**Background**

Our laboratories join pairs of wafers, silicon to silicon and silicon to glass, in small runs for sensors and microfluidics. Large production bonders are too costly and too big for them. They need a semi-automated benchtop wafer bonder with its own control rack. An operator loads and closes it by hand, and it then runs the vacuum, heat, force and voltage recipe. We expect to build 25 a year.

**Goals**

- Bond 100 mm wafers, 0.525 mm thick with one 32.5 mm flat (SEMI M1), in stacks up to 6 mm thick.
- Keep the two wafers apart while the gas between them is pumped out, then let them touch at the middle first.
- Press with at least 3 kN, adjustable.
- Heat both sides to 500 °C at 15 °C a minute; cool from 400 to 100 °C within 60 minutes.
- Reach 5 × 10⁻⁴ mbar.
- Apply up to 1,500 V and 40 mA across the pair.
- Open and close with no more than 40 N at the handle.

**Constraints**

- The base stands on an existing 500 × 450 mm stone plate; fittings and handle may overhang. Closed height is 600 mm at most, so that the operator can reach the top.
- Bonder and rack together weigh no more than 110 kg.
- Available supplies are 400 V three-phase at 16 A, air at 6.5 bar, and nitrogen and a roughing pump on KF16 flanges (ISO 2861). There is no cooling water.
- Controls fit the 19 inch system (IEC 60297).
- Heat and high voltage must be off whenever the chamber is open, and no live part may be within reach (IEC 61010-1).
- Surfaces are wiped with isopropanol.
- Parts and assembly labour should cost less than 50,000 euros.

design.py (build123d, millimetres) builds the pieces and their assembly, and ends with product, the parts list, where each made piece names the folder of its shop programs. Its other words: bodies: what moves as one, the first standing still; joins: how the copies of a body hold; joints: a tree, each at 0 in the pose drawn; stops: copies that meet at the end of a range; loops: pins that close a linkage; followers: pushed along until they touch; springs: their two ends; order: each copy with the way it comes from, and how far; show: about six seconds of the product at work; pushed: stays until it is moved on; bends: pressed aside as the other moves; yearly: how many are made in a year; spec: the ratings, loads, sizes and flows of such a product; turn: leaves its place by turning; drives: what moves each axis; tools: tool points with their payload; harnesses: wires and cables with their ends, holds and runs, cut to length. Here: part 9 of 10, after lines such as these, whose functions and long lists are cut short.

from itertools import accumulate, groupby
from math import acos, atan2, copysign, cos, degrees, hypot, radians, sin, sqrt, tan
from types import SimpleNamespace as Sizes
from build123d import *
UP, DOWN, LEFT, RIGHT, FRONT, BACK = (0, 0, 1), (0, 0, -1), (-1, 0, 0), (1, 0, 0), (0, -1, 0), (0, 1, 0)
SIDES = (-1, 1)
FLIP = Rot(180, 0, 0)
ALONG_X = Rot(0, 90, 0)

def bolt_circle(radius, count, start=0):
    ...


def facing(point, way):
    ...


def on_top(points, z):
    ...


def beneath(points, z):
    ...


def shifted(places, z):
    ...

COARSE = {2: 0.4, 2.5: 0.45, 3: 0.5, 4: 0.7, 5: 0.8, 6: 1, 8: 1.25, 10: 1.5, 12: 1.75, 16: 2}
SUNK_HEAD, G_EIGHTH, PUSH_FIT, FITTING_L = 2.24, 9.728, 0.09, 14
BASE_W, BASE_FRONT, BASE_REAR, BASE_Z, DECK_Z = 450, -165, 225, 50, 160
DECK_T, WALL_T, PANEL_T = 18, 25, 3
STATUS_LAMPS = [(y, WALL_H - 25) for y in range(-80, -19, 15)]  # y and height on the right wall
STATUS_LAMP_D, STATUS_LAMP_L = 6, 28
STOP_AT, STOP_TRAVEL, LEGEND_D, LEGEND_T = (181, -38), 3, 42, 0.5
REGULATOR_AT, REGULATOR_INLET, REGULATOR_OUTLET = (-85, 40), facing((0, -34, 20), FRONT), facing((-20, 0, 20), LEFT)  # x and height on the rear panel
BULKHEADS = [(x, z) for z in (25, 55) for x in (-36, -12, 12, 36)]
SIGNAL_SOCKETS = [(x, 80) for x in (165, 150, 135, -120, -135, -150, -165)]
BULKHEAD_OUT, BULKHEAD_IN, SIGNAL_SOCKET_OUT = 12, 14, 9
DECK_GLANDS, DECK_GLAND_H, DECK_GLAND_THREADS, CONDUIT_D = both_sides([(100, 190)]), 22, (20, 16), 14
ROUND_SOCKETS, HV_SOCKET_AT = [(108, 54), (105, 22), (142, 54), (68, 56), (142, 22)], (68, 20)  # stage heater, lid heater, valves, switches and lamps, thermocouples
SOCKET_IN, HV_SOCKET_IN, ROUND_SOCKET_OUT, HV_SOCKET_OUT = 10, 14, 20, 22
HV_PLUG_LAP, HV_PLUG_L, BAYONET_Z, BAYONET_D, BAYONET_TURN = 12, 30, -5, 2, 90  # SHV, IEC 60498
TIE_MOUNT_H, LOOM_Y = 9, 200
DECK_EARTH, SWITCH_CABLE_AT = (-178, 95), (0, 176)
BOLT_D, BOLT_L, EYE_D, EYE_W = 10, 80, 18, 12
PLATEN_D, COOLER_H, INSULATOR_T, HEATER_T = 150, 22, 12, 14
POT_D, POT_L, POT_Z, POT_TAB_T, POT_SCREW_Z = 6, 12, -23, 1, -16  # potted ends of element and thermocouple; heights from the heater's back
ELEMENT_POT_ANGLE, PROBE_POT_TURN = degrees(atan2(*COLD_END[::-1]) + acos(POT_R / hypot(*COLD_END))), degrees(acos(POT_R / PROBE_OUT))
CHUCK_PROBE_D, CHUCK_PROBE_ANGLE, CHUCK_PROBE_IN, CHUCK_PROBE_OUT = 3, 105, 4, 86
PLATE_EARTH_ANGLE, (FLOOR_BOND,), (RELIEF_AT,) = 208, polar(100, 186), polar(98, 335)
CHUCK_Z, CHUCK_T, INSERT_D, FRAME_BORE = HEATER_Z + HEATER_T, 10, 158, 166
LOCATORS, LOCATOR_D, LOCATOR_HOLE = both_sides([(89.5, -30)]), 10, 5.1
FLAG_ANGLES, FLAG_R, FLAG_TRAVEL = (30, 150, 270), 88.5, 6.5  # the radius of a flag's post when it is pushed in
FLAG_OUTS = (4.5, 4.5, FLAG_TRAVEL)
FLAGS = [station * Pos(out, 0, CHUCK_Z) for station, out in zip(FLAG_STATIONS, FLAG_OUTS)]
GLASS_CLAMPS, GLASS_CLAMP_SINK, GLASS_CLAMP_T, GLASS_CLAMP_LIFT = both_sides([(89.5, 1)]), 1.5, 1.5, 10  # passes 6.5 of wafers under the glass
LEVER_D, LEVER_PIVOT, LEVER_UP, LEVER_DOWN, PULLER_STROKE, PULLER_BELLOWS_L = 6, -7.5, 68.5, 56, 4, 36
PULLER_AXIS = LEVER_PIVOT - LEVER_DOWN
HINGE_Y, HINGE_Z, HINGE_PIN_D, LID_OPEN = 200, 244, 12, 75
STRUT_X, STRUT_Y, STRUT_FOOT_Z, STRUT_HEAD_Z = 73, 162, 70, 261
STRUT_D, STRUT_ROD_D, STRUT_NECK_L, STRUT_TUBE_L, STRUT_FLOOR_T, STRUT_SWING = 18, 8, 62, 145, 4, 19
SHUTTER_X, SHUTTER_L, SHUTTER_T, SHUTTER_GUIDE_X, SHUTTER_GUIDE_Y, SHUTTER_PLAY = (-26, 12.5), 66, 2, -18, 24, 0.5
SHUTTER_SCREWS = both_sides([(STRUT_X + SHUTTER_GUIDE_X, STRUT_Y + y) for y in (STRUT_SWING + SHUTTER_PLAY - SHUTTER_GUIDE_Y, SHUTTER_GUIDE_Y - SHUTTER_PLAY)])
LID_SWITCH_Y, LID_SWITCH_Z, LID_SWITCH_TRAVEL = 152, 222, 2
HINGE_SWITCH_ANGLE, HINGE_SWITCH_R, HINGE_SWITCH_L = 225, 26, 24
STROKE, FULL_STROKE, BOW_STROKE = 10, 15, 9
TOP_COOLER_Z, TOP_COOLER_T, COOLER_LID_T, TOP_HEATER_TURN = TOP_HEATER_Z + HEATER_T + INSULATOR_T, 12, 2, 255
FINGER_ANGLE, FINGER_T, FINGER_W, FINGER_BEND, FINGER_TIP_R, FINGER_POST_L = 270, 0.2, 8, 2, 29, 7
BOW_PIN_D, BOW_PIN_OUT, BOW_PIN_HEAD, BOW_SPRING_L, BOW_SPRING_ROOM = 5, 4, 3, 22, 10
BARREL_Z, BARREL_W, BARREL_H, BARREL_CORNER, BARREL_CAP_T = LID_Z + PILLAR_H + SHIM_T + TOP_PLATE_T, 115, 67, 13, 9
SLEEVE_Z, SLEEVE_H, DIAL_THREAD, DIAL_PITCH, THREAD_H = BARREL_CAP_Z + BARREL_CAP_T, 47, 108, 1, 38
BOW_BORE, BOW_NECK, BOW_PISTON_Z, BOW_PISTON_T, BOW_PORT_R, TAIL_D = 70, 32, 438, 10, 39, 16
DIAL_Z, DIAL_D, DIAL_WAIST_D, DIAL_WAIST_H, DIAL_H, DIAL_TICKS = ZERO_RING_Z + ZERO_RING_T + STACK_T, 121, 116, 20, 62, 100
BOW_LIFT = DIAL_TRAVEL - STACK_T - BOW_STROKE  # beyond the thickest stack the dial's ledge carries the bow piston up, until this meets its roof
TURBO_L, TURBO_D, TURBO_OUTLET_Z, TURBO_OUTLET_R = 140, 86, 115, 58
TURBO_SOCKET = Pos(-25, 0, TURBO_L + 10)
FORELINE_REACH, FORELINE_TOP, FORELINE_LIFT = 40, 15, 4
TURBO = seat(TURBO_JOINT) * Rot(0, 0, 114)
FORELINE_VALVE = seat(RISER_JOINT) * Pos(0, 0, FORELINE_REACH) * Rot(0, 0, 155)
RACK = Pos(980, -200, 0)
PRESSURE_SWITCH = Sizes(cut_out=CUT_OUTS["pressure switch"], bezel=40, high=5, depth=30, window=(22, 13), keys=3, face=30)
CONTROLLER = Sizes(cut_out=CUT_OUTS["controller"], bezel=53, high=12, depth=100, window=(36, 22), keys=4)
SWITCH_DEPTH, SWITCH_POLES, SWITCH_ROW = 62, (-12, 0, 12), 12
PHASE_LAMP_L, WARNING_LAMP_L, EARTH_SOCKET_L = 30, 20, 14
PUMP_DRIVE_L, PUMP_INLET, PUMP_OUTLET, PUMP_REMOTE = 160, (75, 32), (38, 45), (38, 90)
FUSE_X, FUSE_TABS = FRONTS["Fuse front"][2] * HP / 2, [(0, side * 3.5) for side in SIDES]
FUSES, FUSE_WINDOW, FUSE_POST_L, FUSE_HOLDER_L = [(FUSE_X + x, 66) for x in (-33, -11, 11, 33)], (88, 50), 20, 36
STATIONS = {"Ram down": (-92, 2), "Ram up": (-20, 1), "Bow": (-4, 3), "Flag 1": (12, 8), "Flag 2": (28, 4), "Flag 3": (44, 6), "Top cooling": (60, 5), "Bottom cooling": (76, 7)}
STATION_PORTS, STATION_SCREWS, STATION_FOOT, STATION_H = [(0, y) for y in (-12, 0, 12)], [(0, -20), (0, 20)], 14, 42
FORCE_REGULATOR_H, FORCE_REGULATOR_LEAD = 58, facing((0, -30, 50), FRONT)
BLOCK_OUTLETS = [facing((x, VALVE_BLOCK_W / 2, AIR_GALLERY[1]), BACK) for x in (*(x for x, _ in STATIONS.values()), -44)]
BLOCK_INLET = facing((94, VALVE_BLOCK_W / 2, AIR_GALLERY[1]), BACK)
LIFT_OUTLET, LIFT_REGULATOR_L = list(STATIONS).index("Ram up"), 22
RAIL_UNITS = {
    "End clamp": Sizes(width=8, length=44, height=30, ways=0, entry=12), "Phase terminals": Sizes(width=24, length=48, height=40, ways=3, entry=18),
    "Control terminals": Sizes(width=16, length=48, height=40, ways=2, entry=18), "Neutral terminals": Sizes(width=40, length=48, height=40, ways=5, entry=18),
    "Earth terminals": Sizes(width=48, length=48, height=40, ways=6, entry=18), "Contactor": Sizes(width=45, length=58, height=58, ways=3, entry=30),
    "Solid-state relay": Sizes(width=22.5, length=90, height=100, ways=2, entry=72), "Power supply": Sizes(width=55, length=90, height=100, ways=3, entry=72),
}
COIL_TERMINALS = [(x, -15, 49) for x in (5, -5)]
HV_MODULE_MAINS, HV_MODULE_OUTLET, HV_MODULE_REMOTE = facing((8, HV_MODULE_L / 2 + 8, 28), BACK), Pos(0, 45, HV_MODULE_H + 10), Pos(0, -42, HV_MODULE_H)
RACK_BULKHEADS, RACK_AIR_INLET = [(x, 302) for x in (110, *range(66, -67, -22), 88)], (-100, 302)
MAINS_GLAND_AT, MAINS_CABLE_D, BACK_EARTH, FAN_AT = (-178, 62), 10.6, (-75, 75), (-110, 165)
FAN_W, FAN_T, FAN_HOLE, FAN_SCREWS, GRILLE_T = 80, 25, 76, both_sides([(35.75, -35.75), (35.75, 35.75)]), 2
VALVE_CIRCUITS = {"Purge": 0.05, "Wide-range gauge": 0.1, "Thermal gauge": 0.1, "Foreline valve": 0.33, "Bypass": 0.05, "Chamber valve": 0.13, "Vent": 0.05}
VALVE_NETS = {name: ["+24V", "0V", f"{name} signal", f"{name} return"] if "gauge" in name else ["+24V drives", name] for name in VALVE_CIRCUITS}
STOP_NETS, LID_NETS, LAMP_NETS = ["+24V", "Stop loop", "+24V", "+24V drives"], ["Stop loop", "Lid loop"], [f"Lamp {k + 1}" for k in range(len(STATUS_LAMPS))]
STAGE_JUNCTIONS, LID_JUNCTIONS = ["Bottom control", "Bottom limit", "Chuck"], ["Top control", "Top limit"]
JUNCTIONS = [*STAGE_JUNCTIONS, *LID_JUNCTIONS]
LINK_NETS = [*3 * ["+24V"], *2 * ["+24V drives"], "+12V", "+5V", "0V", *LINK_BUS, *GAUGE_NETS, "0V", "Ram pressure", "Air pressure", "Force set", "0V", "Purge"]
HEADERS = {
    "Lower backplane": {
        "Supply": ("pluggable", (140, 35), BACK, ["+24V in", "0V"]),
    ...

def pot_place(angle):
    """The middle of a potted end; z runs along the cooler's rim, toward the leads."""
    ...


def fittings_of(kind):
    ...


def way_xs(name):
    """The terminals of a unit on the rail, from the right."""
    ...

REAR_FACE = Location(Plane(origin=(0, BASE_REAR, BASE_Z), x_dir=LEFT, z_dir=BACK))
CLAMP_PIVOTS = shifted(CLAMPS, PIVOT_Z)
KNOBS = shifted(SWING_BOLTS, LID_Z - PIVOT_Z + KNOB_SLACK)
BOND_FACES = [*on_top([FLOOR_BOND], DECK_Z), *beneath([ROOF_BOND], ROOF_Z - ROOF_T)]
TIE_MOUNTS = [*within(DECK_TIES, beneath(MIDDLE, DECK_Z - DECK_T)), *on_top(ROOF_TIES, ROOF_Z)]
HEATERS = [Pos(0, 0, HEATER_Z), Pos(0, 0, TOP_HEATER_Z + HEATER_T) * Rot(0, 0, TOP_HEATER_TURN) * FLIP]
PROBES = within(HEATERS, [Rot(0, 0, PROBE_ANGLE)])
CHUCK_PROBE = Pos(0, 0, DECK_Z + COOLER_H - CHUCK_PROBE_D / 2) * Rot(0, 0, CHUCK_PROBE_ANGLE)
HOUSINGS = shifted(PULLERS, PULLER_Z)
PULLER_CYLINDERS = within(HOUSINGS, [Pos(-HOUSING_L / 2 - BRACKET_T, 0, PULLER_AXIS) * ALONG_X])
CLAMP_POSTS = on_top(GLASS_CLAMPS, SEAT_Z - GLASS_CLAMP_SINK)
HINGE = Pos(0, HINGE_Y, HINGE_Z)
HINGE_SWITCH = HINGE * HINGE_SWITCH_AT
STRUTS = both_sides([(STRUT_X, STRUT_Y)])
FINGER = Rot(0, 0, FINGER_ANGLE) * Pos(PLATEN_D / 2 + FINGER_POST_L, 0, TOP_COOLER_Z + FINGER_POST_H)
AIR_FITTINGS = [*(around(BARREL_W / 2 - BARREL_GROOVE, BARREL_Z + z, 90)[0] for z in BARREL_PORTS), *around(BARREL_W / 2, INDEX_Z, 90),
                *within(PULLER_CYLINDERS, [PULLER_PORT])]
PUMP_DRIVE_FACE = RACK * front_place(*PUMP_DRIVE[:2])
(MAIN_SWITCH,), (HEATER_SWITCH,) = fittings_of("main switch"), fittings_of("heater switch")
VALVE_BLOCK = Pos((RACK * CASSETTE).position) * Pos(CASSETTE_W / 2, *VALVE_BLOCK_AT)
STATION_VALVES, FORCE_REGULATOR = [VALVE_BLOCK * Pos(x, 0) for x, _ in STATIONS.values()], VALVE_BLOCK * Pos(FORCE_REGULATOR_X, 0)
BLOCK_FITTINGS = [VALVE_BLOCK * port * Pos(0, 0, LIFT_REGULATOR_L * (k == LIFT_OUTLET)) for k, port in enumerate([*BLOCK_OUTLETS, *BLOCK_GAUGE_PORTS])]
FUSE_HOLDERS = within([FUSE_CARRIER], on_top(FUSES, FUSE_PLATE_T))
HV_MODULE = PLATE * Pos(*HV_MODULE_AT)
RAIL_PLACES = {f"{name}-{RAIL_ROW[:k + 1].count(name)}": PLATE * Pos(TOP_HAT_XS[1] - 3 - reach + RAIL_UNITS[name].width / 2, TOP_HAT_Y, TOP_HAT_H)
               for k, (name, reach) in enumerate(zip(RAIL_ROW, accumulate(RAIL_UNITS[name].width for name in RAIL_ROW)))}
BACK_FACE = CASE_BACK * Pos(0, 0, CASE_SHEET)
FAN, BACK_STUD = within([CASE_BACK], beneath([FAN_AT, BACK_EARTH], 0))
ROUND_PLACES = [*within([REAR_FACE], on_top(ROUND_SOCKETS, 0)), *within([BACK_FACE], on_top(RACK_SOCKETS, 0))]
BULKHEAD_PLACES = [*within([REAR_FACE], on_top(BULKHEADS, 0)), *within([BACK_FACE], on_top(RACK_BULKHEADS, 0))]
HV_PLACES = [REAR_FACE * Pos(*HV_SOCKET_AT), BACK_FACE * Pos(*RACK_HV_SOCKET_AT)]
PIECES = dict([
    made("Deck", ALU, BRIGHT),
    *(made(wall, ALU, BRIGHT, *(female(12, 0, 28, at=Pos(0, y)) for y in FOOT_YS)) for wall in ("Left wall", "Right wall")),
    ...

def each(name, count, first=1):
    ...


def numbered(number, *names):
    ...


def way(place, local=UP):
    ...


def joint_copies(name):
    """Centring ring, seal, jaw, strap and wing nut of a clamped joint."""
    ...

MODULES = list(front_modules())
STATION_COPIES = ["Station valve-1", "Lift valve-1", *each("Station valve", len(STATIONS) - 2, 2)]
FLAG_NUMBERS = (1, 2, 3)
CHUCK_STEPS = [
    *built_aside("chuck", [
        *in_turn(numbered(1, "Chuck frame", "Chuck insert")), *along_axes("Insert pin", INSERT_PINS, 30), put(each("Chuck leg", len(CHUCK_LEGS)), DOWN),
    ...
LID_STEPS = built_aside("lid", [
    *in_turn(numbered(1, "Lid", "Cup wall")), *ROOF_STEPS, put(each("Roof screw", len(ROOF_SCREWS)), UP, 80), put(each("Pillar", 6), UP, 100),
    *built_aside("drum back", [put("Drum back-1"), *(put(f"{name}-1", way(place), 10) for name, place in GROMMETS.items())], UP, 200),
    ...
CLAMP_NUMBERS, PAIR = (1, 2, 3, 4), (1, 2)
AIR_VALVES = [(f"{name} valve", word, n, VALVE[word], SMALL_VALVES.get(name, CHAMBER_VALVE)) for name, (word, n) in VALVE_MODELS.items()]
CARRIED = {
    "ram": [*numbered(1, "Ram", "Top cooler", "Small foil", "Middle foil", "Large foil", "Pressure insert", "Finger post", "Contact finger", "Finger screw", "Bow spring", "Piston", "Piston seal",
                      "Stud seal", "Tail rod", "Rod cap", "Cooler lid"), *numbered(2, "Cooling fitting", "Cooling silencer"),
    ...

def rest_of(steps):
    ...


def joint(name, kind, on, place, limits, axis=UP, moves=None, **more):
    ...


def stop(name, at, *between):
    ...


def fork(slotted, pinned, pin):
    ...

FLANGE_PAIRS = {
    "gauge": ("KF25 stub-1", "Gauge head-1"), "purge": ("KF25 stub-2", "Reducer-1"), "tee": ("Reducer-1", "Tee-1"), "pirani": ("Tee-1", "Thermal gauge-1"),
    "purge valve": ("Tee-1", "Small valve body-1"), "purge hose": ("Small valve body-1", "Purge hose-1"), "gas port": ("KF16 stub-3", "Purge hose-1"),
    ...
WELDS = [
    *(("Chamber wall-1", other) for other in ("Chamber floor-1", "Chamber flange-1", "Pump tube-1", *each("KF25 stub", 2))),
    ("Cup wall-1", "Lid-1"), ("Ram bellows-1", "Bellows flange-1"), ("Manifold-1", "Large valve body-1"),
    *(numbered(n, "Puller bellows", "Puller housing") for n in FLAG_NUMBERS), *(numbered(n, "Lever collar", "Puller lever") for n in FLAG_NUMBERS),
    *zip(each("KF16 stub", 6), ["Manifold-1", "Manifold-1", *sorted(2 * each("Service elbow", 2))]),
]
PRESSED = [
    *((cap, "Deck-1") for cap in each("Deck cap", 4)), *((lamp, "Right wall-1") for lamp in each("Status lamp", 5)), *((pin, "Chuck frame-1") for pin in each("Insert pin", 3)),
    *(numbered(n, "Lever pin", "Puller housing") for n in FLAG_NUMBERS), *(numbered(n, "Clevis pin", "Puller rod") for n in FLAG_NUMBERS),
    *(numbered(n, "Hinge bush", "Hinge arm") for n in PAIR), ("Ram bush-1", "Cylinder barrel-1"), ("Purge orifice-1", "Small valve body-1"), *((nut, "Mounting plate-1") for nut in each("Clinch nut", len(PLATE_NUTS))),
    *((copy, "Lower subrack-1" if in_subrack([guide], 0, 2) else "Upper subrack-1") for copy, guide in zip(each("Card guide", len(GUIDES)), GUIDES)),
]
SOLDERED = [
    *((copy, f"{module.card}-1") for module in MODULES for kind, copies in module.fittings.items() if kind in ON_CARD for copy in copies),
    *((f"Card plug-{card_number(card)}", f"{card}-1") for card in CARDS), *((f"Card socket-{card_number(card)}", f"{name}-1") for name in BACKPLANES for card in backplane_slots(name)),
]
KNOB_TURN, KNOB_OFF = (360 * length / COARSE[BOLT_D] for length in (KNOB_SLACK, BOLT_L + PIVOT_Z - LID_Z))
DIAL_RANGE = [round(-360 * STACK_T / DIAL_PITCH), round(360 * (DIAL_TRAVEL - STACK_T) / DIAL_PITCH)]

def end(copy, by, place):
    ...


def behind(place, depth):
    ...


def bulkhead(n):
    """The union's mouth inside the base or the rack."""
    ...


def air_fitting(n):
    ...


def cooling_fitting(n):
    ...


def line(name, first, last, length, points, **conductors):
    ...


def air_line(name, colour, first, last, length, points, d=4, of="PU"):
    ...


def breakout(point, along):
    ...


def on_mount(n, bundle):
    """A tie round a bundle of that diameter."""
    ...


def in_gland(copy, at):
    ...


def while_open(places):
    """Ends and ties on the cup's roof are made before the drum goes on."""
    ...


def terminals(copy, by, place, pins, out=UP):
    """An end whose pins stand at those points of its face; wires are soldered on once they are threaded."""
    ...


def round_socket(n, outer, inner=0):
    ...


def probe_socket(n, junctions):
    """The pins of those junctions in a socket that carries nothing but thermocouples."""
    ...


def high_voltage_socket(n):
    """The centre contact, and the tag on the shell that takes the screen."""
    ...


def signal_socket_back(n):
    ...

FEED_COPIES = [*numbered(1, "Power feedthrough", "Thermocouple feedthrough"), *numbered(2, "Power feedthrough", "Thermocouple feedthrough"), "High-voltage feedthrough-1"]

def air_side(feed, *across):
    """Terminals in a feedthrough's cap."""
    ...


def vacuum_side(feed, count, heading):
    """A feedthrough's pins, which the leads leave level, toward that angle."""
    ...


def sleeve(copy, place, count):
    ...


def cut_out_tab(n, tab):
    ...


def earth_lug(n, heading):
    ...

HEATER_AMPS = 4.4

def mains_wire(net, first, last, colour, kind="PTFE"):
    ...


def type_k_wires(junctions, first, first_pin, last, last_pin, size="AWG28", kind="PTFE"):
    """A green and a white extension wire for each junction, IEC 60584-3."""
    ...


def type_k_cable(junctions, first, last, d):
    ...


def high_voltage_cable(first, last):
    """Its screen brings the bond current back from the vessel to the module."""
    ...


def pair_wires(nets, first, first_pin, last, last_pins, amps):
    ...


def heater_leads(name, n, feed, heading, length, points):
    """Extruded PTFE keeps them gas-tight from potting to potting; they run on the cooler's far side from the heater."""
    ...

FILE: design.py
def probe_leads(name, n, feed, heading, length, points):
    return line(f"{name} thermocouple leads", sleeve(f"Heater thermocouple-{n}", PROBES[n - 1] * pot_place(PROBE_POT_TURN) * Pos(0, 0, POT_L / 2), 4), vacuum_side(feed, 6, heading), length, points,
                wires=type_k_wires([f"{name} control", f"{name} limit"], "a", 1, "b", 1, kind="glass-braided"))


def plate_earth(name, n, heading, length, points):
    """Protective earth of a heater plate, welded to its rim and screwed to the vessel; the lower one also returns the bond current."""
    weld = HEATERS[n - 1] * Rot(0, 0, PLATE_EARTH_ANGLE) * Pos(PLATEN_D / 2 + 1.3, 0, HEATER_T / 2) * FLIP
    lug = {**end(f"Earth screw-{n}", "ring M4", BOND_FACES[n - 1]), "out": way(Rot(0, 0, heading), RIGHT), "row": way(BOND_FACES[n - 1]), "after": f"Earth screw-{n}"}
    return line(f"{name} plate earth", end(f"Heater plate-{n}", "weld", weld), lug, length, points, wires=[mains_wire("PE", "a.1", "b.1", "green-yellow", "mica-insulated nickel")])


def laid_after(copy, *harnesses):
    return [{**harness, "after": copy} for harness in harnesses]


# From the base through the deck, and in a loop over the hinge to the cylinder and the ram
CYLINDER_LINES = {
    "name": "Cylinder air",
    "ends": {**{f"in {n}": bulkhead(n) for n in (1, 2, 3, 5)}, **{f"out {n}": air_fitting(n) for n in (1, 2, 3)}, **while_open({"out 5": cooling_fitting(2)})},
    "holds": {"under": breakout((*DECK_GLANDS[1], 115), UP), "gland": in_gland("Hose gland-1", DECK_GLANDS[1]), **while_open({"roof": on_mount(7, 4)})},
    "runs": [*([f"in {n}", length, "under"] for n, length in ((1, 90), (2, 115), (3, 140), (5, 80))), ["under", 64, "gland"],
             *(["gland", length, [75, 165, 320], f"out {n}"] for n, length in enumerate((300, 335, 345), 1)), ["gland", 245, [62, 160, 300], "roof", 60, "out 5"]],
    "cables": [{"kind": "white PTFE hose" if n == 5 else "blue PU hose", "d": 4, "from": f"in {n}", "to": f"out {n}"} for n in (1, 2, 3, 5)],
}
# Inside the vacuum
VACUUM_LEADS = [
    *laid_after("Earth screw-1", heater_leads("Bottom", 1, 0, 0, 55, []), probe_leads("Bottom", 1, 1, 0, 66, []), plate_earth("Bottom", 1, 315, 60, []),
                line("Chuck thermocouple leads", sleeve("Chuck thermocouple-1", CHUCK_PROBE * Pos(CHUCK_PROBE_OUT, 0) * ALONG_X, 2), vacuum_side(1, 6, 50), 45, [],
                     wires=type_k_wires(["Chuck"], "a", 1, "b", 5))),
    *laid_after("Clip screw-7", heater_leads("Top", 2, 2, 75, 58, []), probe_leads("Top", 2, 3, 65, 80, []), plate_earth("Top", 2, 10, 125, [(52, 60, 285)])),
    *laid_after("Finger screw-1", line("Electrode lead", {**end("Finger screw-1", "ring M3", FINGER * Pos(FINGER_T, 0)), "out": list(UP), "row": list(FRONT)}, vacuum_side(4, 1, 330), 70, [],
                                       wires=[["HV", "a.1", "b.1", "AWG22 PTFE flex 3000 V red", 0.05]])),
]
# Each heater's live passes its cut-out
CUT_OUT_LINKS = [
    {**line(f"{name} cut-out link", cut_out_tab(n, 0), air_side(feed, across), length, [], wires=[mains_wire(f"{name} heater guarded L", "a.1", "b.1", "brown")]), "after": after}
    for name, n, feed, across, length, after in (("Bottom", 1, 0, 2.5, 40, "Earth nut-2"), ("Top", 2, 2, -2.5, 32, FEED_COPIES[-1]))
]
STAGE_LOOM = {
    "name": "Stage",
    "ends": {"socket": round_socket(1, 3), "deck": earth_lug(1, 70), "floor": earth_lug(2, 135), "cut-out": cut_out_tab(1, 1), "heater": air_side(0, -2.5)},
    "holds": {"rear": breakout((-148, 150, 118), (0, -2, 1)), "tie": on_mount(1, 3.4), "front": breakout((-140, 40, 130), (1, -2, 0))},
    "runs": [["socket", 88, "rear", 85, "tie", 34, "front", 35, "floor"], ["rear", 60, "deck"], ["front", 85, [-105, 18, 120], "cut-out"], ["front", 165, [-112, -40, 129], "heater"]],
    "wires": [mains_wire("Bottom heater L", "socket.1", "cut-out.1", "brown"), mains_wire("N", "socket.2", "heater.1", "blue"),
              mains_wire("PE", "socket.3", "deck.1", "green-yellow"), mains_wire("PE", "deck.1", "floor.1", "green-yellow")],
}
STAGE_PROBES = line("Stage thermocouples", probe_socket(5, STAGE_JUNCTIONS), air_side(1, -4, -2.4, -0.8, 0.8, 2.4, 4), 185, [(-125, 125, 105)], cables=[type_k_cable(STAGE_JUNCTIONS, "a", "b", 4)])
# From the deck to the inside of the drum it runs in a closed conduit
LID_LOOM = {
    "name": "Lid",
    "ends": {"socket": round_socket(2, 3), "junctions": probe_socket(5, LID_JUNCTIONS), "supply": high_voltage_socket(1),
             **while_open({"roof": earth_lug(3, 190), "cut-out": cut_out_tab(2, 1), "heater": air_side(2, 2.5), "probes": air_side(3, -3, -1, 1, 3), "electrode": air_side(4, 0, 5)})},
    "holds": {"under": breakout((*DECK_GLANDS[0], 115), UP), "gland": in_gland("Cable gland-1", DECK_GLANDS[0]), **while_open({"tie": on_mount(6, CONDUIT_D)}),
              "left": breakout((-14, 68, 326), FRONT), "right": breakout((18, 58, 317), RIGHT)},
    "runs": [["socket", 60, "under"], ["junctions", 90, "under"], ["supply", 75, "under"], ["under", 64, "gland"], {"via": ["gland", 260, [-62, 160, 310], "tie"], "cover": "conduit 10"}, ["tie", 14, "left"],
             ["left", 37, "right", 22, "roof"], ["right", 41, "cut-out"], ["right", 95, [52, 28, 323], "heater"], ["left", 55, "probes"], ["left", 115, [-33, 38, 326], [-40, 0, 326], "electrode"]],
    "wires": [mains_wire("Top heater L", "socket.1", "cut-out.1", "brown"), mains_wire("N", "socket.2", "heater.1", "blue"), mains_wire("PE", "socket.3", "roof.1", "green-yellow")],
    "cables": [high_voltage_cable("supply", "electrode"), type_k_cable(LID_JUNCTIONS, "junctions", "probes", 3.2)],
}
LAMP_NUMBERS, SIGNAL_NUMBERS = range(1, len(STATUS_LAMPS) + 1), range(1, len(SIGNAL_SOCKETS) + 1)
VALVE_PINS = list(accumulate(map(len, VALVE_NETS.values()), initial=1))
SIGNAL_LOOM = {
    "name": "Signals",
    "ends": {"valves": round_socket(3, 12, 6), "switches": round_socket(4, 11, 5), **{f"signal {n}": signal_socket_back(n) for n in SIGNAL_NUMBERS},
             "lid": sleeve("Lid switch-1", beneath([SWITCH_CABLE_AT], LID_SWITCH_Z - 24)[0], 2), "hinge": sleeve("Hinge switch-1", behind(HINGE_SWITCH, HINGE_SWITCH_L), 2),
             "stop": terminals("Stop switch-1", "solder", beneath([STOP_AT], DECK_Z + LEGEND_T - DECK_T - 22)[0], bolt_circle(4, 4, 45)),
             **{f"lamp {n}": terminals(f"Status lamp-{n}", "solder", facing((BASE_W / 2 - STATUS_LAMP_L, y, BASE_Z + z), LEFT), bolt_circle(1.2, 2)) for n, (y, z) in zip(LAMP_NUMBERS, STATUS_LAMPS)}},
    "holds": {"left": breakout((-95, LOOM_Y, 128), RIGHT), "tie 1": on_mount(2, 3.4), "middle": breakout((-22, LOOM_Y - 4, 124), RIGHT), "tie 2": on_mount(3, 5.7),
              "right": breakout((98, LOOM_Y, 130), RIGHT), "tie 3": on_mount(4, 4.5), "tie 4": on_mount(5, 4.5), "front": breakout((165, 5, 122), (0, -2, -1)),
              "deck": breakout((*SWITCH_CABLE_AT, DECK_Z + 8), DOWN)},
    "runs": [["valves", 70, "left", 37, "tie 1", 41, "middle", 95, "tie 2", 35, "right", 105, "tie 3", 105, "tie 4", 29, "front"], ["switches", 65, "middle"], ["lid", 30, "deck", 70, [*SWITCH_CABLE_AT, 140], "middle"], ["hinge", 90, "deck"],
             *([f"signal {n}", length, "left" if n < 4 else "right"] for n, length in zip(SIGNAL_NUMBERS, (85, 65, 50, 30, 50, 65, 80))), ["front", 70, [174, -25, 102], "stop"],
             *(["front", length, [180, y + 6, 110], f"lamp {n}"] for n, (y, _), length in zip(LAMP_NUMBERS, STATUS_LAMPS, (115, 100, 85, 70, 60)))],
    "wires": [*(wire for n, name, pin in zip(SIGNAL_NUMBERS, VALVE_NETS, VALVE_PINS) for wire in pair_wires(VALVE_NETS[name], "valves", pin, f"signal {n}", (1, 3, 4, 2), VALVE_CIRCUITS[name])),
              *pair_wires(STOP_NETS, "switches", 1, "stop", (1, 2, 3, 4), 1),
              *([*wire, "AWG24 PTFE brown", 0.2] for wire in ((LID_NETS[0], "switches.5", "lid.1"), ("Lid link", "lid.2", "hinge.1"), (LID_NETS[1], "hinge.2", "switches.6"))),
              *(wire for n, lamp in zip(LAMP_NUMBERS, LAMP_NETS) for wire in pair_wires(["+24V", lamp], "switches", 5 + 2 * n, f"lamp {n}", PAIR, 0.02))],
}

# ---------------------------------------------------------------- product: the rack's wiring, all

PHASES, CORE_COLOURS = {"L1": "brown", "L2": "black", "L3": "grey"}, ["white", "brown", "green", "yellow", "grey", "pink", "blue", "red", "black", "violet"]
MAINS_COLOURS, PHASE_NUMBERS = {**PHASES, "N": "blue", "PE": "green-yellow"}, (1, 2, 3)
STAGE_SOCKET, LID_SOCKET, VALVE_SOCKET, SWITCH_SOCKET, PUMP_SOCKET, PROBE_SOCKET = range(len(ROUND_SOCKETS) + 1, len(ROUND_PLACES) + 1)
HEADER_NETS = {name: nets for headers in HEADERS.values() for name, (*_, nets) in headers.items()}
PUMP_NETS = ["Pump U", "Pump V", "Pump W", "Hall +", "Hall -", "Hall 1", "Hall 2", "Hall 3"]


def in_rack(*point):
    return list((RACK * Pos(*point)).position)


def branch(x, y, z, along):
    return breakout(in_rack(x, y, z), along)


def loom_tie(n, bundle):
    return on_mount(len(TIE_MOUNTS) + n, bundle)


def header(name):
    board = next(board for board in HEADERS if name in HEADERS[board])
    return {"board": f"{board}-1", "ref": f"J{list(HEADERS[board]).index(name) + 1}", "keyed": "by a numbered sleeve"}


def row_of(count, pitch):
    return [(pitch * (k - (count - 1) / 2), 0) for k in range(count)]


def rail_ways(copy, side, *ways):
    """Ferrules in those ways of a unit on the rail, at its front or back."""
    name = copy.rsplit("-", 1)[0]
    xs = [way_xs(name)[n - 1] for n in ways]
    middle = sum(xs) / len(xs)
    return terminals(copy, "ferrule", RAIL_PLACES[copy] * Pos(middle, side[1] * RAIL_UNITS[name].length / 2, RAIL_UNITS[name].entry), [(x - middle, 0) for x in xs], side)


def switch_row(copy, switch, side, poles):
    return terminals(copy, "ferrule", behind(switch * Pos(0, side * SWITCH_ROW), SWITCH_DEPTH), [(x, 0) for x in poles])


def lamp_tab(n, side):
    return end(f"Phase lamp-{n}", "solder", behind(fittings_of("phase lamp")[n - 1] * Pos(0, side * 2.5), PHASE_LAMP_L))


def fuse_tabs(n):
    return terminals(f"Fuse holder-{n}", "spade 6.3", behind(FUSE_HOLDERS[n - 1], FUSE_HOLDER_L), FUSE_TABS)


def panel_wire(net, first, last, amps=0):
    return [net, first, last, f"1.5 mm2 flex 600 V {MAINS_COLOURS.get(net.split()[0], 'black')}", amps]


def signal_wires(nets, last="b", first_pin=1, amps=0.2, size="AWG24"):
    return [[net, f"a.{first_pin + k}", f"{last}.{k + 1}", f"{size} {'red' if net.startswith('+') else 'blue' if net == '0V' else CORE_COLOURS[k % 6]}", amps] for k, net in enumerate(nets)]


def from_header(name, last, length, points=(), **wire):
    """Wires from a backplane's plug, pin for pin; long ones are sleeved."""
    harness = line(f"{name} wires", header(name), last, length, [in_rack(*point) for point in points], wires=signal_wires(HEADER_NETS[name], **wire))
    return {**harness, "runs": [{"via": harness["runs"][0], "cover": "braid"}]} if length > 150 else harness


def one_to_one(kind, d, nets, amps):
    return [{"kind": kind, "d": d, "from": "a", "to": "b", "cores": [[net, str(k + 1), str(k + 1), CORE_COLOURS[k % len(CORE_COLOURS)], amps] for k, net in enumerate(nets)]}]


def instrument_back(kind, n, x, y):
    return behind(fittings_of(kind)[n - 1] * Pos(x, y), {"controller": CONTROLLER, "pressure switch": PRESSURE_SWITCH}[kind].depth)


MAINS_GLAND = BACK_FACE * Pos(*MAINS_GLAND_AT)
MAINS_CABLE = {
    "name": "Mains cable",
    "ends": {"supply": {"by": "open", "at": in_rack(-MAINS_GLAND_AT[0], 720, MAINS_CABLE_D / 2), "out": list(FRONT)}, "strip": {"by": "strip", **breakout(behind(MAINS_GLAND, 20).position, FRONT)},
             "phases": rail_ways("Phase terminals-1", BACK, *PHASE_NUMBERS), "neutral": rail_ways("Neutral terminals-1", BACK, 1), "earth": rail_ways("Earth terminals-1", BACK, 1)},
    "holds": {"gland": {"by": "Mains gland-1", **breakout((MAINS_GLAND * Pos(0, 0, DECK_GLAND_H - 3)).position, FRONT)}},
    "runs": [["supply", 325, "gland", 39, "strip"], ["strip", 85, "phases"], ["strip", 90, "neutral"], ["strip", 115, "earth"]],
    "cables": [{"kind": "5x1.5 mains cable", "d": MAINS_CABLE_D, "from": "supply", "to": "strip",
                "cores": [[net, str(k), str(k), colour, 0 if net == "PE" else HEATER_AMPS] for k, (net, colour) in enumerate(MAINS_COLOURS.items(), 1)]}],
    "wires": [*(panel_wire(net, f"strip.{n}", f"phases.{n}", HEATER_AMPS) for n, net in zip(PHASE_NUMBERS, PHASES)), panel_wire("N", "strip.4", "neutral.1", HEATER_AMPS), panel_wire("PE", "strip.5", "earth.1")],
}
MAINS_FEED = {
    "name": "Mains feed",
    "ends": {"phases": rail_ways("Phase terminals-1", FRONT, *PHASE_NUMBERS), "control": rail_ways("Control terminals-1", FRONT, 1), "neutral": rail_ways("Neutral terminals-1", FRONT, 1, 2),
             "earth": rail_ways("Earth terminals-1", FRONT, 1, 2), "switch": switch_row("Main switch block-1", MAIN_SWITCH, 1, SWITCH_POLES), **{f"lamp {n}": lamp_tab(n, 1) for n in PHASE_NUMBERS},
             "socket": end("Earth socket-1", "solder", behind(fittings_of("earth socket")[0], EARTH_SOCKET_L)), "pump": end("Pump drive-1", "C13", behind(PUMP_DRIVE_FACE * Pos(*PUMP_INLET), PUMP_DRIVE_L))},
    "holds": {"rail": branch(185, 222, 95, UP), "tie": loom_tie(7, 10), "corner": branch(195, 218, 215, UP), "front": branch(185, 115, 250, FRONT)},
    "runs": [["phases", 62, "rail", 80, "tie", 48, "corner", 115, "front", 54, "switch"], ["control", 65, "rail"], ["neutral", 75, "rail"], ["earth", 110, "rail"],
             {"via": ["corner", 140, in_rack(185, 240, 295), "pump"], "cover": "sleeve"}, ["front", 110, "socket"], *(["front", length, f"lamp {n}"] for n, length in zip(PHASE_NUMBERS, (95, 90, 90)))],
    "wires": [*(panel_wire(net, f"phases.{n}", f"switch.{n}", HEATER_AMPS) for n, net in zip(PHASE_NUMBERS, PHASES)),
              *(panel_wire("N", first, last) for first, last in (("neutral.1", "lamp 1.1"), ("lamp 1.1", "lamp 2.1"), ("lamp 2.1", "lamp 3.1"))), panel_wire("PE", "earth.1", "socket.1"),
              panel_wire("Control L", "control.1", "pump.1", 0.5), panel_wire("N", "neutral.2", "pump.2", 0.5), panel_wire("PE", "earth.2", "pump.3")],
}
SWITCHED_MAINS = {
    "name": "Switched mains",
    "ends": {"switch": switch_row("Main switch block-1", MAIN_SWITCH, -1, SWITCH_POLES), **{f"lamp {n}": lamp_tab(n, -1) for n in PHASE_NUMBERS}, **{f"fuse {n}": fuse_tabs(n) for n in (1, 2, 3, 4)},
             **{name: switch_row("Heater switch block-1", HEATER_SWITCH, side, SWITCH_POLES[::2]) for name, side in (("heat in", 1), ("heat out", -1))},
             "contactor": rail_ways("Contactor-1", FRONT, 1, 2, 3), "control": rail_ways("Control terminals-1", FRONT, 2)},
    "holds": {"upper": branch(195, 122, 190, DOWN), "wall": loom_tie(6, 6), "lower": branch(192, 130, 95, DOWN), "tie 1": loom_tie(2, 9.5), "floor": branch(100, 140, 40, LEFT), "tie 2": loom_tie(1, 9.5),
              "fuses": branch(5, 125, 65, (-1, -1, 1)), "rail": branch(85, 200, 48, BACK), "tie 3": loom_tie(3, 3)},
    "runs": [["switch", 65, "upper", 38, "wall", 64, "lower", 90, "tie 1", 37, "floor", 57, "tie 2", 56, "fuses"], ["lower", 70, "heat in"], ["lower", 70, "heat out"],
             *(["upper", length, in_rack(x, 85, 256), f"lamp {n}"] for n, x, length in zip(PHASE_NUMBERS, (160, 170, 203), (140, 135, 130))),
             *(["fuses", length, f"fuse {n}"] for n, length in enumerate((85, 75, 70, 70), 1)), ["floor", 170, "rail", 70, "contactor"], ["rail", 39, "tie 3", 80, "control"]],
    "wires": [*(panel_wire(f"{net} on", f"switch.{n}", f"{load} {n}.1", amps) for n, net in zip(PHASE_NUMBERS, PHASES) for load, amps in (("fuse", HEATER_AMPS), ("lamp", 0))),
              panel_wire("L3 on", "fuse 3.1", "fuse 4.1", 1), panel_wire("HV fused", "fuse 3.2", "contactor.3", 0.6), panel_wire("Control L", "fuse 4.2", "control.1", 1),
              *(wire for n, name in zip(PAIR, ("Bottom", "Top")) for wire in (
                  panel_wire(f"{name} fused", f"fuse {n}.2", f"heat in.{n}", HEATER_AMPS), panel_wire(f"{name} switched", f"heat out.{n}", f"contactor.{n}", HEATER_AMPS)))],
}
REAR_MAINS = {
    "name": "Rear mains",
    "ends": {"control": rail_ways("Control terminals-1", BACK, 2), "neutral": rail_ways("Neutral terminals-1", BACK, 2, 3, 4, 5), "earth": rail_ways("Earth terminals-1", BACK, 2, 3, 4, 5, 6),
             "contactor": rail_ways("Contactor-1", BACK, 1, 2, 3), **{f"relay {n}": rail_ways(f"Solid-state relay-{n}", BACK, *PAIR) for n in PAIR}, "supply": rail_ways("Power supply-1", BACK, 1, 2, 3),
             "module": terminals("High-voltage module-1", "ferrule", HV_MODULE * Pos(HV_MODULE_MAINS.position), row_of(3, 8), BACK), "stud": {**earth_lug(4, 0), "out": list(DOWN)},
             "stage": round_socket(STAGE_SOCKET, 3), "lid": round_socket(LID_SOCKET, 3)},
    "holds": {"right": branch(80, 366, 42, LEFT), "tie 1": loom_tie(4, 11), "middle": branch(12, 368, 48, LEFT), "riser": branch(-8, 368, 100, UP), "left": branch(-55, 368, 42, LEFT), "tie 2": loom_tie(5, 6)},
    "runs": [["control", 115, "right", 34, "tie 1", 40, "middle", 70, "left", 40, "tie 2", 85, "module"], ["neutral", 85, "right"], ["earth", 61, "right"], ["stud", 54, "right"],
             ["contactor", 70, "middle", 59, "riser"], ["riser", 43, "relay 1"], ["riser", 45, "relay 2"], ["left", 85, "supply"], ["riser", 105, "stage"], ["riser", 115, "lid"]],
    "wires": [panel_wire("Control L", "control.1", "supply.1", 0.5), panel_wire("HV on", "contactor.3", "module.1", 0.6), panel_wire("PE", "earth.5", "stud.1"),
              *(wire for n, (load, amps) in enumerate((("supply", 0.5), ("module", 0.6), ("stage", HEATER_AMPS), ("lid", HEATER_AMPS)), 1)
                for wire in (panel_wire("N", f"neutral.{n}", f"{load}.2", amps), panel_wire("PE", f"earth.{n}", f"{load}.3"))),
              *(wire for n, name, socket in ((1, "Bottom", "stage"), (2, "Top", "lid")) for wire in (
                  panel_wire(f"{name} on", f"contactor.{n}", f"relay {n}.1", HEATER_AMPS), panel_wire(f"{name} heater L", f"relay {n}.2", f"{socket}.1", HEATER_AMPS)))],
}
RACK_PROBES = {
    "name": "Rack thermocouples",
    "ends": {"socket": probe_socket(PROBE_SOCKET, JUNCTIONS), "stage": header("Stage probes"), "lid": header("Lid probes")},
    "runs": [{"via": ["socket", 210, plug], "cover": "twisted"} for plug in ("stage", "lid")],
    "wires": [*type_k_wires(STAGE_JUNCTIONS, "socket", 1, "stage", 1, "AWG24"), *type_k_wires(LID_JUNCTIONS, "socket", 2 * len(STAGE_JUNCTIONS) + 1, "lid", 1, "AWG24")],
}
HEATER_CONTROL = {
    "name": "Heater control",
    "ends": {"a": header("Heater control"), "coil": terminals("Contactor-1", "ferrule", RAIL_PLACES["Contactor-1"] * Pos(0, *COIL_TERMINALS[0][1:]), [(x, 0) for x, *_ in COIL_TERMINALS], FRONT),
             **{f"relay {n}": rail_ways(f"Solid-state relay-{n}", FRONT, *PAIR) for n in PAIR}},
    "runs": [["a", 100, "coil"], ["a", 50, "relay 1"], ["a", 65, "relay 2"]],
    "wires": [wire for k, load in enumerate(("coil", "relay 1", "relay 2")) for wire in signal_wires(HEADER_NETS["Heater control"][2 * k:2 * k + 2], load, 2 * k + 1)],
}
HV_CABLE, PUMP_CABLE = [high_voltage_cable("a", "b")], one_to_one("8x0.5 screened cable", 7.5, PUMP_NETS, 2.5)

RACK_LINKS = [
    from_header("Supply", rail_ways("Power supply-1", FRONT, *PAIR), 60, amps=3, size="AWG18"),
    from_header("Fan", terminals("Fan-1", "lead", FAN * Pos(FAN_W / 2 - 1, 0, FAN_T), row_of(2, 1.5)), 190),
    from_header("Switches", round_socket(SWITCH_SOCKET, 11, 5), 205, amps=1), from_header("Valves", round_socket(VALVE_SOCKET, 12, 6), 240, [(118, 280, 325)], amps=0.35),
    from_header("High-voltage control", end("High-voltage module-1", "pluggable 3.81 6", HV_MODULE * HV_MODULE_REMOTE), 100),
    from_header("Pump control", end("Pump drive-1", "pluggable 3.81 3", behind(PUMP_DRIVE_FACE * Pos(*PUMP_REMOTE), PUMP_DRIVE_L)), 95),
    *(from_header(name, terminals(f"Controller-{n}", "ferrule", instrument_back("controller", n, 0, -10), row_of(7, 5)), 75) for n, name in zip(PAIR, ("Vacuum", "Temperature"))),
    from_header("Warning", terminals("Warning lamp-1", "solder", behind(fittings_of("warning lamp")[0], WARNING_LAMP_L), row_of(2, 2.4)), 160),
    line("Backplane link", {**header("Lower link"), "exit": list(UP)}, {**header("Upper link"), "exit": list(DOWN)}, 65, [],
         cables=[{"kind": f"ribbon {len(LINK_NETS)}-way", "from": "a", "to": "b", "amps": 0.5}]),
    line("High-voltage lead", end("High-voltage module-1", "lead", HV_MODULE * HV_MODULE_OUTLET), high_voltage_socket(2), 105, [], cables=HV_CABLE),
    line("Pump lead", end("Pump drive-1", "D-sub 15", behind(PUMP_DRIVE_FACE * Pos(*PUMP_OUTLET), PUMP_DRIVE_L)), round_socket(PUMP_SOCKET, 3, 5), 205, [], cables=PUMP_CABLE),
]


def block_fitting(n):
    return end(f"Air fitting-{len(AIR_FITTINGS) + n}", "fitting", BLOCK_FITTINGS[n - 1] * Pos(0, 0, FITTING_L))


CASSETTE_LINES = [
    *(from_header(name, sleeve(copy, valve * Pos(0, 0, STATION_H), 2), 60) for name, copy, valve in zip(STATIONS, STATION_COPIES, STATION_VALVES)),
    from_header("Force set", sleeve("Force regulator-1", FORCE_REGULATOR * FORCE_REGULATOR_LEAD, 3), 105, [(-83, 100, 412)]),
    *(from_header(name, sleeve(f"Pressure switch-{n}", instrument_back("pressure switch", n, 0, 12), 3), 145) for n, name in zip(PAIR, ("Ram pressure", "Air pressure"))),
    *(air_line(f"Gauge tube {n}", "blue", block_fitting(len(BLOCK_OUTLETS) + n), end(f"Pressure switch-{n}", "fitting", instrument_back("pressure switch", n, 0, -10)), length, [])
      for n, length in zip(PAIR, (85, 95))),
    *(air_line(f"{name} tube", "blue", block_fitting(n), bulkhead(len(BULKHEADS) + n), 235 - LIFT_REGULATOR_L * (n - 1 == LIFT_OUTLET), []) for n, name in enumerate([*STATIONS, "Pilot air"], 1)),
    air_line("Inlet tube", "blue", end("Air inlet-1", "fitting", behind(BACK_FACE * Pos(*RACK_AIR_INLET), BULKHEAD_IN)),
             end("Inlet fitting-1", "fitting", VALVE_BLOCK * BLOCK_INLET * Pos(0, 0, FITTING_L)), 240, [], d=6),
]

# ---------------------------------------------------------------- product: from the rack along the bench to the bonder, all


def round_plug(n, pins):
    return end(f"Socket insert-{n}", f"M23 {pins}", ROUND_PLACES[n - 1] * Pos(0, 0, ROUND_SOCKET_OUT))


def bench_cable(name, first, last, length, y, cables):
    """It lies along the bench at that depth."""
    points = [(plug["at"][0] + inward, y, cables[0]["d"] / 2) for plug, inward in ((first, -150), (last, 150))]
    return line(f"{name} cable", first, last, length, points, cables=cables)


def high_voltage_plug(n):
    return {**end(f"High-voltage socket-{n}", "SHV", HV_PLACES[n - 1] * Pos(0, 0, HV_SOCKET_OUT + HV_PLUG_L)), "drawn": f"High-voltage plug-{n}"}


def heater_cable(name):
    cores = [(f"{name} heater L", "brown", HEATER_AMPS), ("N", "blue", HEATER_AMPS), ("PE", "green-yellow", 0)]
    return [{"kind": "grey 3x1.5 cable 600 V", "d": 8, "from": "a", "to": "b", "cores": [[net, str(k), str(k), *core] for k, (net, *core) in enumerate(cores, 1)]}]


def control_cable(name, amps):
    return one_to_one(f"grey {len(HEADER_NETS[name])}x0.25 screened cable", 9, HEADER_NETS[name], amps)


def bulkhead_mouth(n):
    return end(f"Bulkhead union-{n}", "fitting", BULKHEAD_PLACES[n - 1] * Pos(0, 0, BULKHEAD_OUT))


TUBE_NUMBERS = range(1, len(RACK_BULKHEADS) + 1)
AIR_BUNDLE = {
    "name": "Air bundle",
    "ends": {**{f"rack {k}": bulkhead_mouth(len(BULKHEADS) + k) for k in TUBE_NUMBERS}, **{f"bonder {k}": bulkhead_mouth(n) for k, (_, n) in zip(TUBE_NUMBERS, STATIONS.values())},
             f"bonder {TUBE_NUMBERS[-1]}": end("Air regulator-1", "fitting", REAR_FACE * Pos(*REGULATOR_AT) * REGULATOR_INLET)},
    "holds": {"rack": branch(-20, 530, 250, (0, 1, -2)), "bonder": breakout((20, 380, 25), (-1, -3, 1))},
    "runs": [{"via": ["rack", 1330, [800, 560, 8], [160, 560, 8], "bonder"], "cover": "spiral"},
             *([f"rack {k}", length, "rack"] for k, length in zip(TUBE_NUMBERS, (180, 165, 155, 155, 155, 160, 170, 180, 175))),
             *(["bonder", length, f"bonder {k}"] for k, length in zip(TUBE_NUMBERS, (160, 165, 165, 185, 170, 175, 175, 180, 175)))],
    "cables": [{"kind": "blue PU hose", "d": 4, "from": f"rack {k}", "to": f"bonder {k}"} for k in TUBE_NUMBERS],
}
BENCH_LINES = [
    bench_cable("Stage", round_plug(STAGE_SOCKET, 6), round_plug(1, 6), 1750, 650, heater_cable("Bottom")),
    bench_cable("Lid", round_plug(LID_SOCKET, 7), round_plug(2, 7), 1650, 630, heater_cable("Top")),
    bench_cable("Thermocouple", round_plug(PROBE_SOCKET, 12), round_plug(5, 12), 1750, 690, [type_k_cable(JUNCTIONS, "a", "b", 7)]),
    bench_cable("Valves", round_plug(VALVE_SOCKET, 19), round_plug(3, 19), 1900, 670, control_cable("Valves", 0.35)),
    bench_cable("Switches", round_plug(SWITCH_SOCKET, 16), round_plug(4, 16), 1550, 610, control_cable("Switches", 1)),
    bench_cable("High-voltage", high_voltage_plug(2), high_voltage_plug(1), 1200, 510, HV_CABLE),
    line("Pump cable", round_plug(PUMP_SOCKET, 8), end("Turbo case-1", "M17 8", TURBO * TURBO_SOCKET), 1200, [(1000, 500, 40), (520, 480, 10)], cables=PUMP_CABLE),
    AIR_BUNDLE,
]

product = {
    "name": "Semi-automated wafer bonder",
    "yearly": 25,
    "pieces": PIECES,
    "bodies": {
        "frame": ["Deck-1"],
        "lid": [*rest_of(LID_STEPS), *each("Strut pin", 2, 3), *each("Strut spacer", 2, 3)],
        "chuck": rest_of(CHUCK_STEPS),
        **CARRIED,
        **{f"swing bolt {n}": [f"Swing bolt-{n}"] for n in CLAMP_NUMBERS},
        **{f"knob {n}": numbered(n, "Knob hub", "Star grip", "Grip screw") for n in CLAMP_NUMBERS},
        **{f"puller {n}": numbered(n, "Puller rod", "Clevis pin") for n in FLAG_NUMBERS},
        **{f"lever {n}": numbered(n, "Puller lever", "Lever collar") for n in FLAG_NUMBERS},
        **{f"strut rod {n}": [f"Gas spring rod-{n}"] for n in PAIR},
        **{f"strut tube {n}": [f"Gas spring tube-{n}"] for n in PAIR},
        **{f"shutter {n}": [f"Slot shutter-{n}"] for n in PAIR},
        **{name: [f"{word} poppet-{n}"] for name, word, n, _, _ in AIR_VALVES},
        "foreline valve": ["Foreline plunger-1"],
        "turbo rotor": ["Turbo rotor-1"],
        "fan": ["Fan rotor-1"],
        "lid switch": ["Lid plunger-1"],
        "hinge switch": ["Hinge plunger-1"],
        "stop button": ["Stop button-1"],
        "main switch": ["Main switch handle-1"],
        "heater switch": ["Heater switch handle-1"],
    },
    "joins": [
        # The threads of tail rod, bow head, rod cap, pivot and strut pins and grip screws also get a locking compound
        *([*pair, "weld"] for pair in WELDS),  # TIG, from the vacuum side; each bellows is welded by both its rings, also to the ram or the lever's collar
        *([*pair, "press"] for pair in PRESSED), *([*numbered(n, "Terminal potting", "Power feedthrough"), "glue"] for n in PAIR),
        *([*numbered(n, "Heating element", "Heater plate"), "braze"] for n in PAIR), ["Cooler lid-1", "Top cooler-1", "braze"],
        *([joint_copies(name)[2], flange, "clamp"] for name, pair in FLANGE_PAIRS.items() for flange in pair),
        *([copy, module.front, how] for module in MODULES for kind, how in (("fuse post", "press"), ("plug", "snap")) for copy in module.fittings.get(kind, [])),
        *([*pair, "solder"] for pair in SOLDERED), *([copy, "Top-hat rail-1", "snap"] for copy in RAIL_PLACES),
        *([foot, "Case cover-2", "glue"] for foot in each("Case foot", 4)), *([*module.strip, *module.pull, "glue"] for module in MODULES if module.strip),
        ["Liner-1", "Chamber floor-1", "rests"], ["Wafer-1", "Chuck insert-1", "rests"],
        ["Wafer-2", "Wafer-1", "rests"],  # a flag's thickness above it, as it lies on the three flags when these are in
        ["Clamping glass-1", "Wafer-2", "rests"], ["Electrode-1", "Wafer-2", "rests"],
    ],
    "joints": [
        # The gas springs carry 42 of the shut lid's 49 N m, so that it stays on its seal. Their arm shortens as its weight comes over the hinge:
        # it is nose-heavy up to about 61 degrees, by 21 N at the handle at most, and leans on its stop from there.
        joint("lid", "hinge", "frame", HINGE, [0, LID_OPEN], LEFT, holds_by=numbered(1, "Gas spring tube", "Gas spring rod")),
        *(joint(f"strut rod {n}", "hinge", "frame", foot, None, LEFT) for n, foot in zip(PAIR, on_top(STRUTS, STRUT_FOOT_Z))),
        *(joint(f"strut tube {n}", "slide", f"strut rod {n}", head, None) for n, head in zip(PAIR, on_top(STRUTS, STRUT_HEAD_Z - STRUT_TUBE_L))),
        *(joint(f"shutter {n}", "slide", "frame", place, None, BACK) for n, place in zip(PAIR, on_top(SHUTTER_SCREWS[::2], DECK_Z + SHUTTER_T / 2))),
        joint("lid switch", "slide", "frame", Pos(0, LID_SWITCH_Y, LID_SWITCH_Z), [0, LID_SWITCH_TRAVEL]),
        joint("hinge switch", "slide", "frame", HINGE_SWITCH, [0, 3], DOWN),
        *(joint(f"swing bolt {n}", "hinge", "frame", pivot, [0, 90], FRONT, holds_by="hand") for n, pivot in zip(CLAMP_NUMBERS, CLAMP_PIVOTS)),
        *(joint(f"knob {n}", "screw", f"swing bolt {n}", knob, [-KNOB_TURN, KNOB_OFF], pitch=COARSE[BOLT_D], after={f"swing bolt {n}": 90}, comes_out=True) for n, knob in zip(CLAMP_NUMBERS, KNOBS)),
        joint("dial", "screw", "lid", Pos(0, 0, DIAL_Z), DIAL_RANGE, pitch=DIAL_PITCH, holds_by=numbered(1, "Drag ring", "Dial"), after={"bow piston": -BOW_LIFT}),
        joint("ram", "slide", "lid", Pos(0, 0, BARREL_Z), [0, STROKE], DOWN),  # as far as the stack that is drawn; without one it runs on until the platen meets the chuck
        joint("bow piston", "slide", "lid", Pos(0, 0, BOW_PISTON_Z), [-BOW_LIFT, BOW_STROKE], DOWN, after={"ram": BOW_STROKE}),
        joint("bow pin", "slide", "ram", Pos(0, 0, TOP_COOLER_Z), [0, BOW_PIN_OUT]),
        joint("chuck", "slide", "frame", Pos(*LOCATORS[0], CHUCK_Z), [0, 90], after={"lid": LID_OPEN}, comes_out=True, holds_by="hand"),
        *(joint(f"flag {n}", "slide", "chuck", flag, [-out, FLAG_TRAVEL - out], RIGHT, holds_by=numbered(n, "Flag spring", "Flag guide")) for n, flag, out in zip(FLAG_NUMBERS, FLAGS, FLAG_OUTS)),
        *(joint(f"glass clamp {n}", "turn-slide", "chuck", post, {"slide": [0, GLASS_CLAMP_LIFT], "turn": sorted([0, 90 * side])}, after={f"glass clamp {n}.slide": GLASS_CLAMP_LIFT})
          for n, post, side in zip(PAIR, CLAMP_POSTS, SIDES)),
        *(joint(f"puller {n}", "slide", "frame", cylinder, [0, PULLER_STROKE], DOWN) for n, cylinder in zip(FLAG_NUMBERS, PULLER_CYLINDERS)),
        *(joint(f"lever {n}", "hinge", "frame", pivot, None, BACK) for n, pivot in zip(FLAG_NUMBERS, shifted(HOUSINGS, LEVER_PIVOT))),
        *(joint(name, "slide", "frame", place * Pos(0, 0, v.top - 4), [0, v.lift]) for name, _, _, v, place in AIR_VALVES),
        joint("foreline valve", "slide", "frame", FORELINE_VALVE, [0, FORELINE_LIFT]),
        joint("turbo rotor", "hinge", "frame", TURBO * Pos(0, 0, TURBO_L - 10), None),
        joint("fan", "hinge", "frame", FAN * Pos(0, 0, FAN_T / 2), None),
        joint("stop button", "slide", "frame", Pos(*STOP_AT, DECK_Z), [0, STOP_TRAVEL], DOWN, holds_by=numbered(1, "Stop switch", "Stop button")),
        joint("main switch", "hinge", "frame", MAIN_SWITCH, [0, 90], DOWN, holds_by=numbered(1, "Main switch", "Main switch handle")),
        joint("heater switch", "hinge", "frame", HEATER_SWITCH, [0, 60], DOWN, holds_by=numbered(1, "Heater switch", "Heater switch handle")),
    ],
    "stops": [
        stop("lid", 0, "Lid-1", "Chamber flange-1"), stop("lid", LID_OPEN, "Hinge arm-1", "Stop pin-1"),
        *(stop(f"swing bolt {n}", 0, *numbered(n, "Swing bolt", "Buffer screw")) for n in CLAMP_NUMBERS),
        *(stop(f"swing bolt {n}", 90, f"Swing bolt-{n}", "Lid-1") for n in CLAMP_NUMBERS),
        *(stop(f"knob {n}", -KNOB_TURN, f"Knob hub-{n}", "Lid-1") for n in CLAMP_NUMBERS),
        stop("dial", DIAL_RANGE[0], "Dial-1", "Zero ring-1"), stop("dial", DIAL_RANGE[1], "Dial-1", "Bow head-1"),
        stop("ram", 0, "Piston-1", "Cylinder cap-1"), stop("ram", STROKE, "Pressure insert-1", "Electrode-1"),
        stop("bow piston", -BOW_LIFT, "Bow piston-1", "Thread sleeve-1"), stop("bow piston", BOW_STROKE, "Bow head-1", "Dial-1"),
        stop("chuck", 0, "Chuck insert-1", "Heater plate-1"),
        *(stop(f"flag {n}", at - out, *numbered(n, "Flag slider", "Flag guide")) for n, out in zip(FLAG_NUMBERS, FLAG_OUTS) for at in (0, FLAG_TRAVEL)),
    ],
    "loops": [
        *({"between": [f"strut tube {n}", "lid"], "at": [x, y, STRUT_HEAD_Z], "axis": list(RIGHT)} for n, (x, y) in zip(PAIR, STRUTS)),
        *(fork(f"strut tube {n}", f"shutter {n}", eye) for n, eye in zip(PAIR, on_top(STRUTS, DECK_Z + SHUTTER_T / 2))),
        *(fork(f"lever {n}", f"puller {n}", pin) for n, pin in zip(FLAG_NUMBERS, shifted(HOUSINGS, PULLER_AXIS))),
    ],
    "followers": [
        {"joint": "bow pin", "between": ["Bow pin-1", "Electrode plug-1", "Insulator-2"], "toward": -1},
        {"joint": "lid switch", "between": ["Lid plunger-1", "Lid-1"], "toward": 1},
        {"joint": "hinge switch", "between": ["Hinge plunger-1", "Hinge arm-1"], "toward": -1},
        *({"joint": f"flag {n}", "between": numbered(n, "Flag slider", "Puller lever"), "pushed": True} for n in FLAG_NUMBERS),
    ],
    "bends": [["Contact finger-1", "Electrode-1"]],
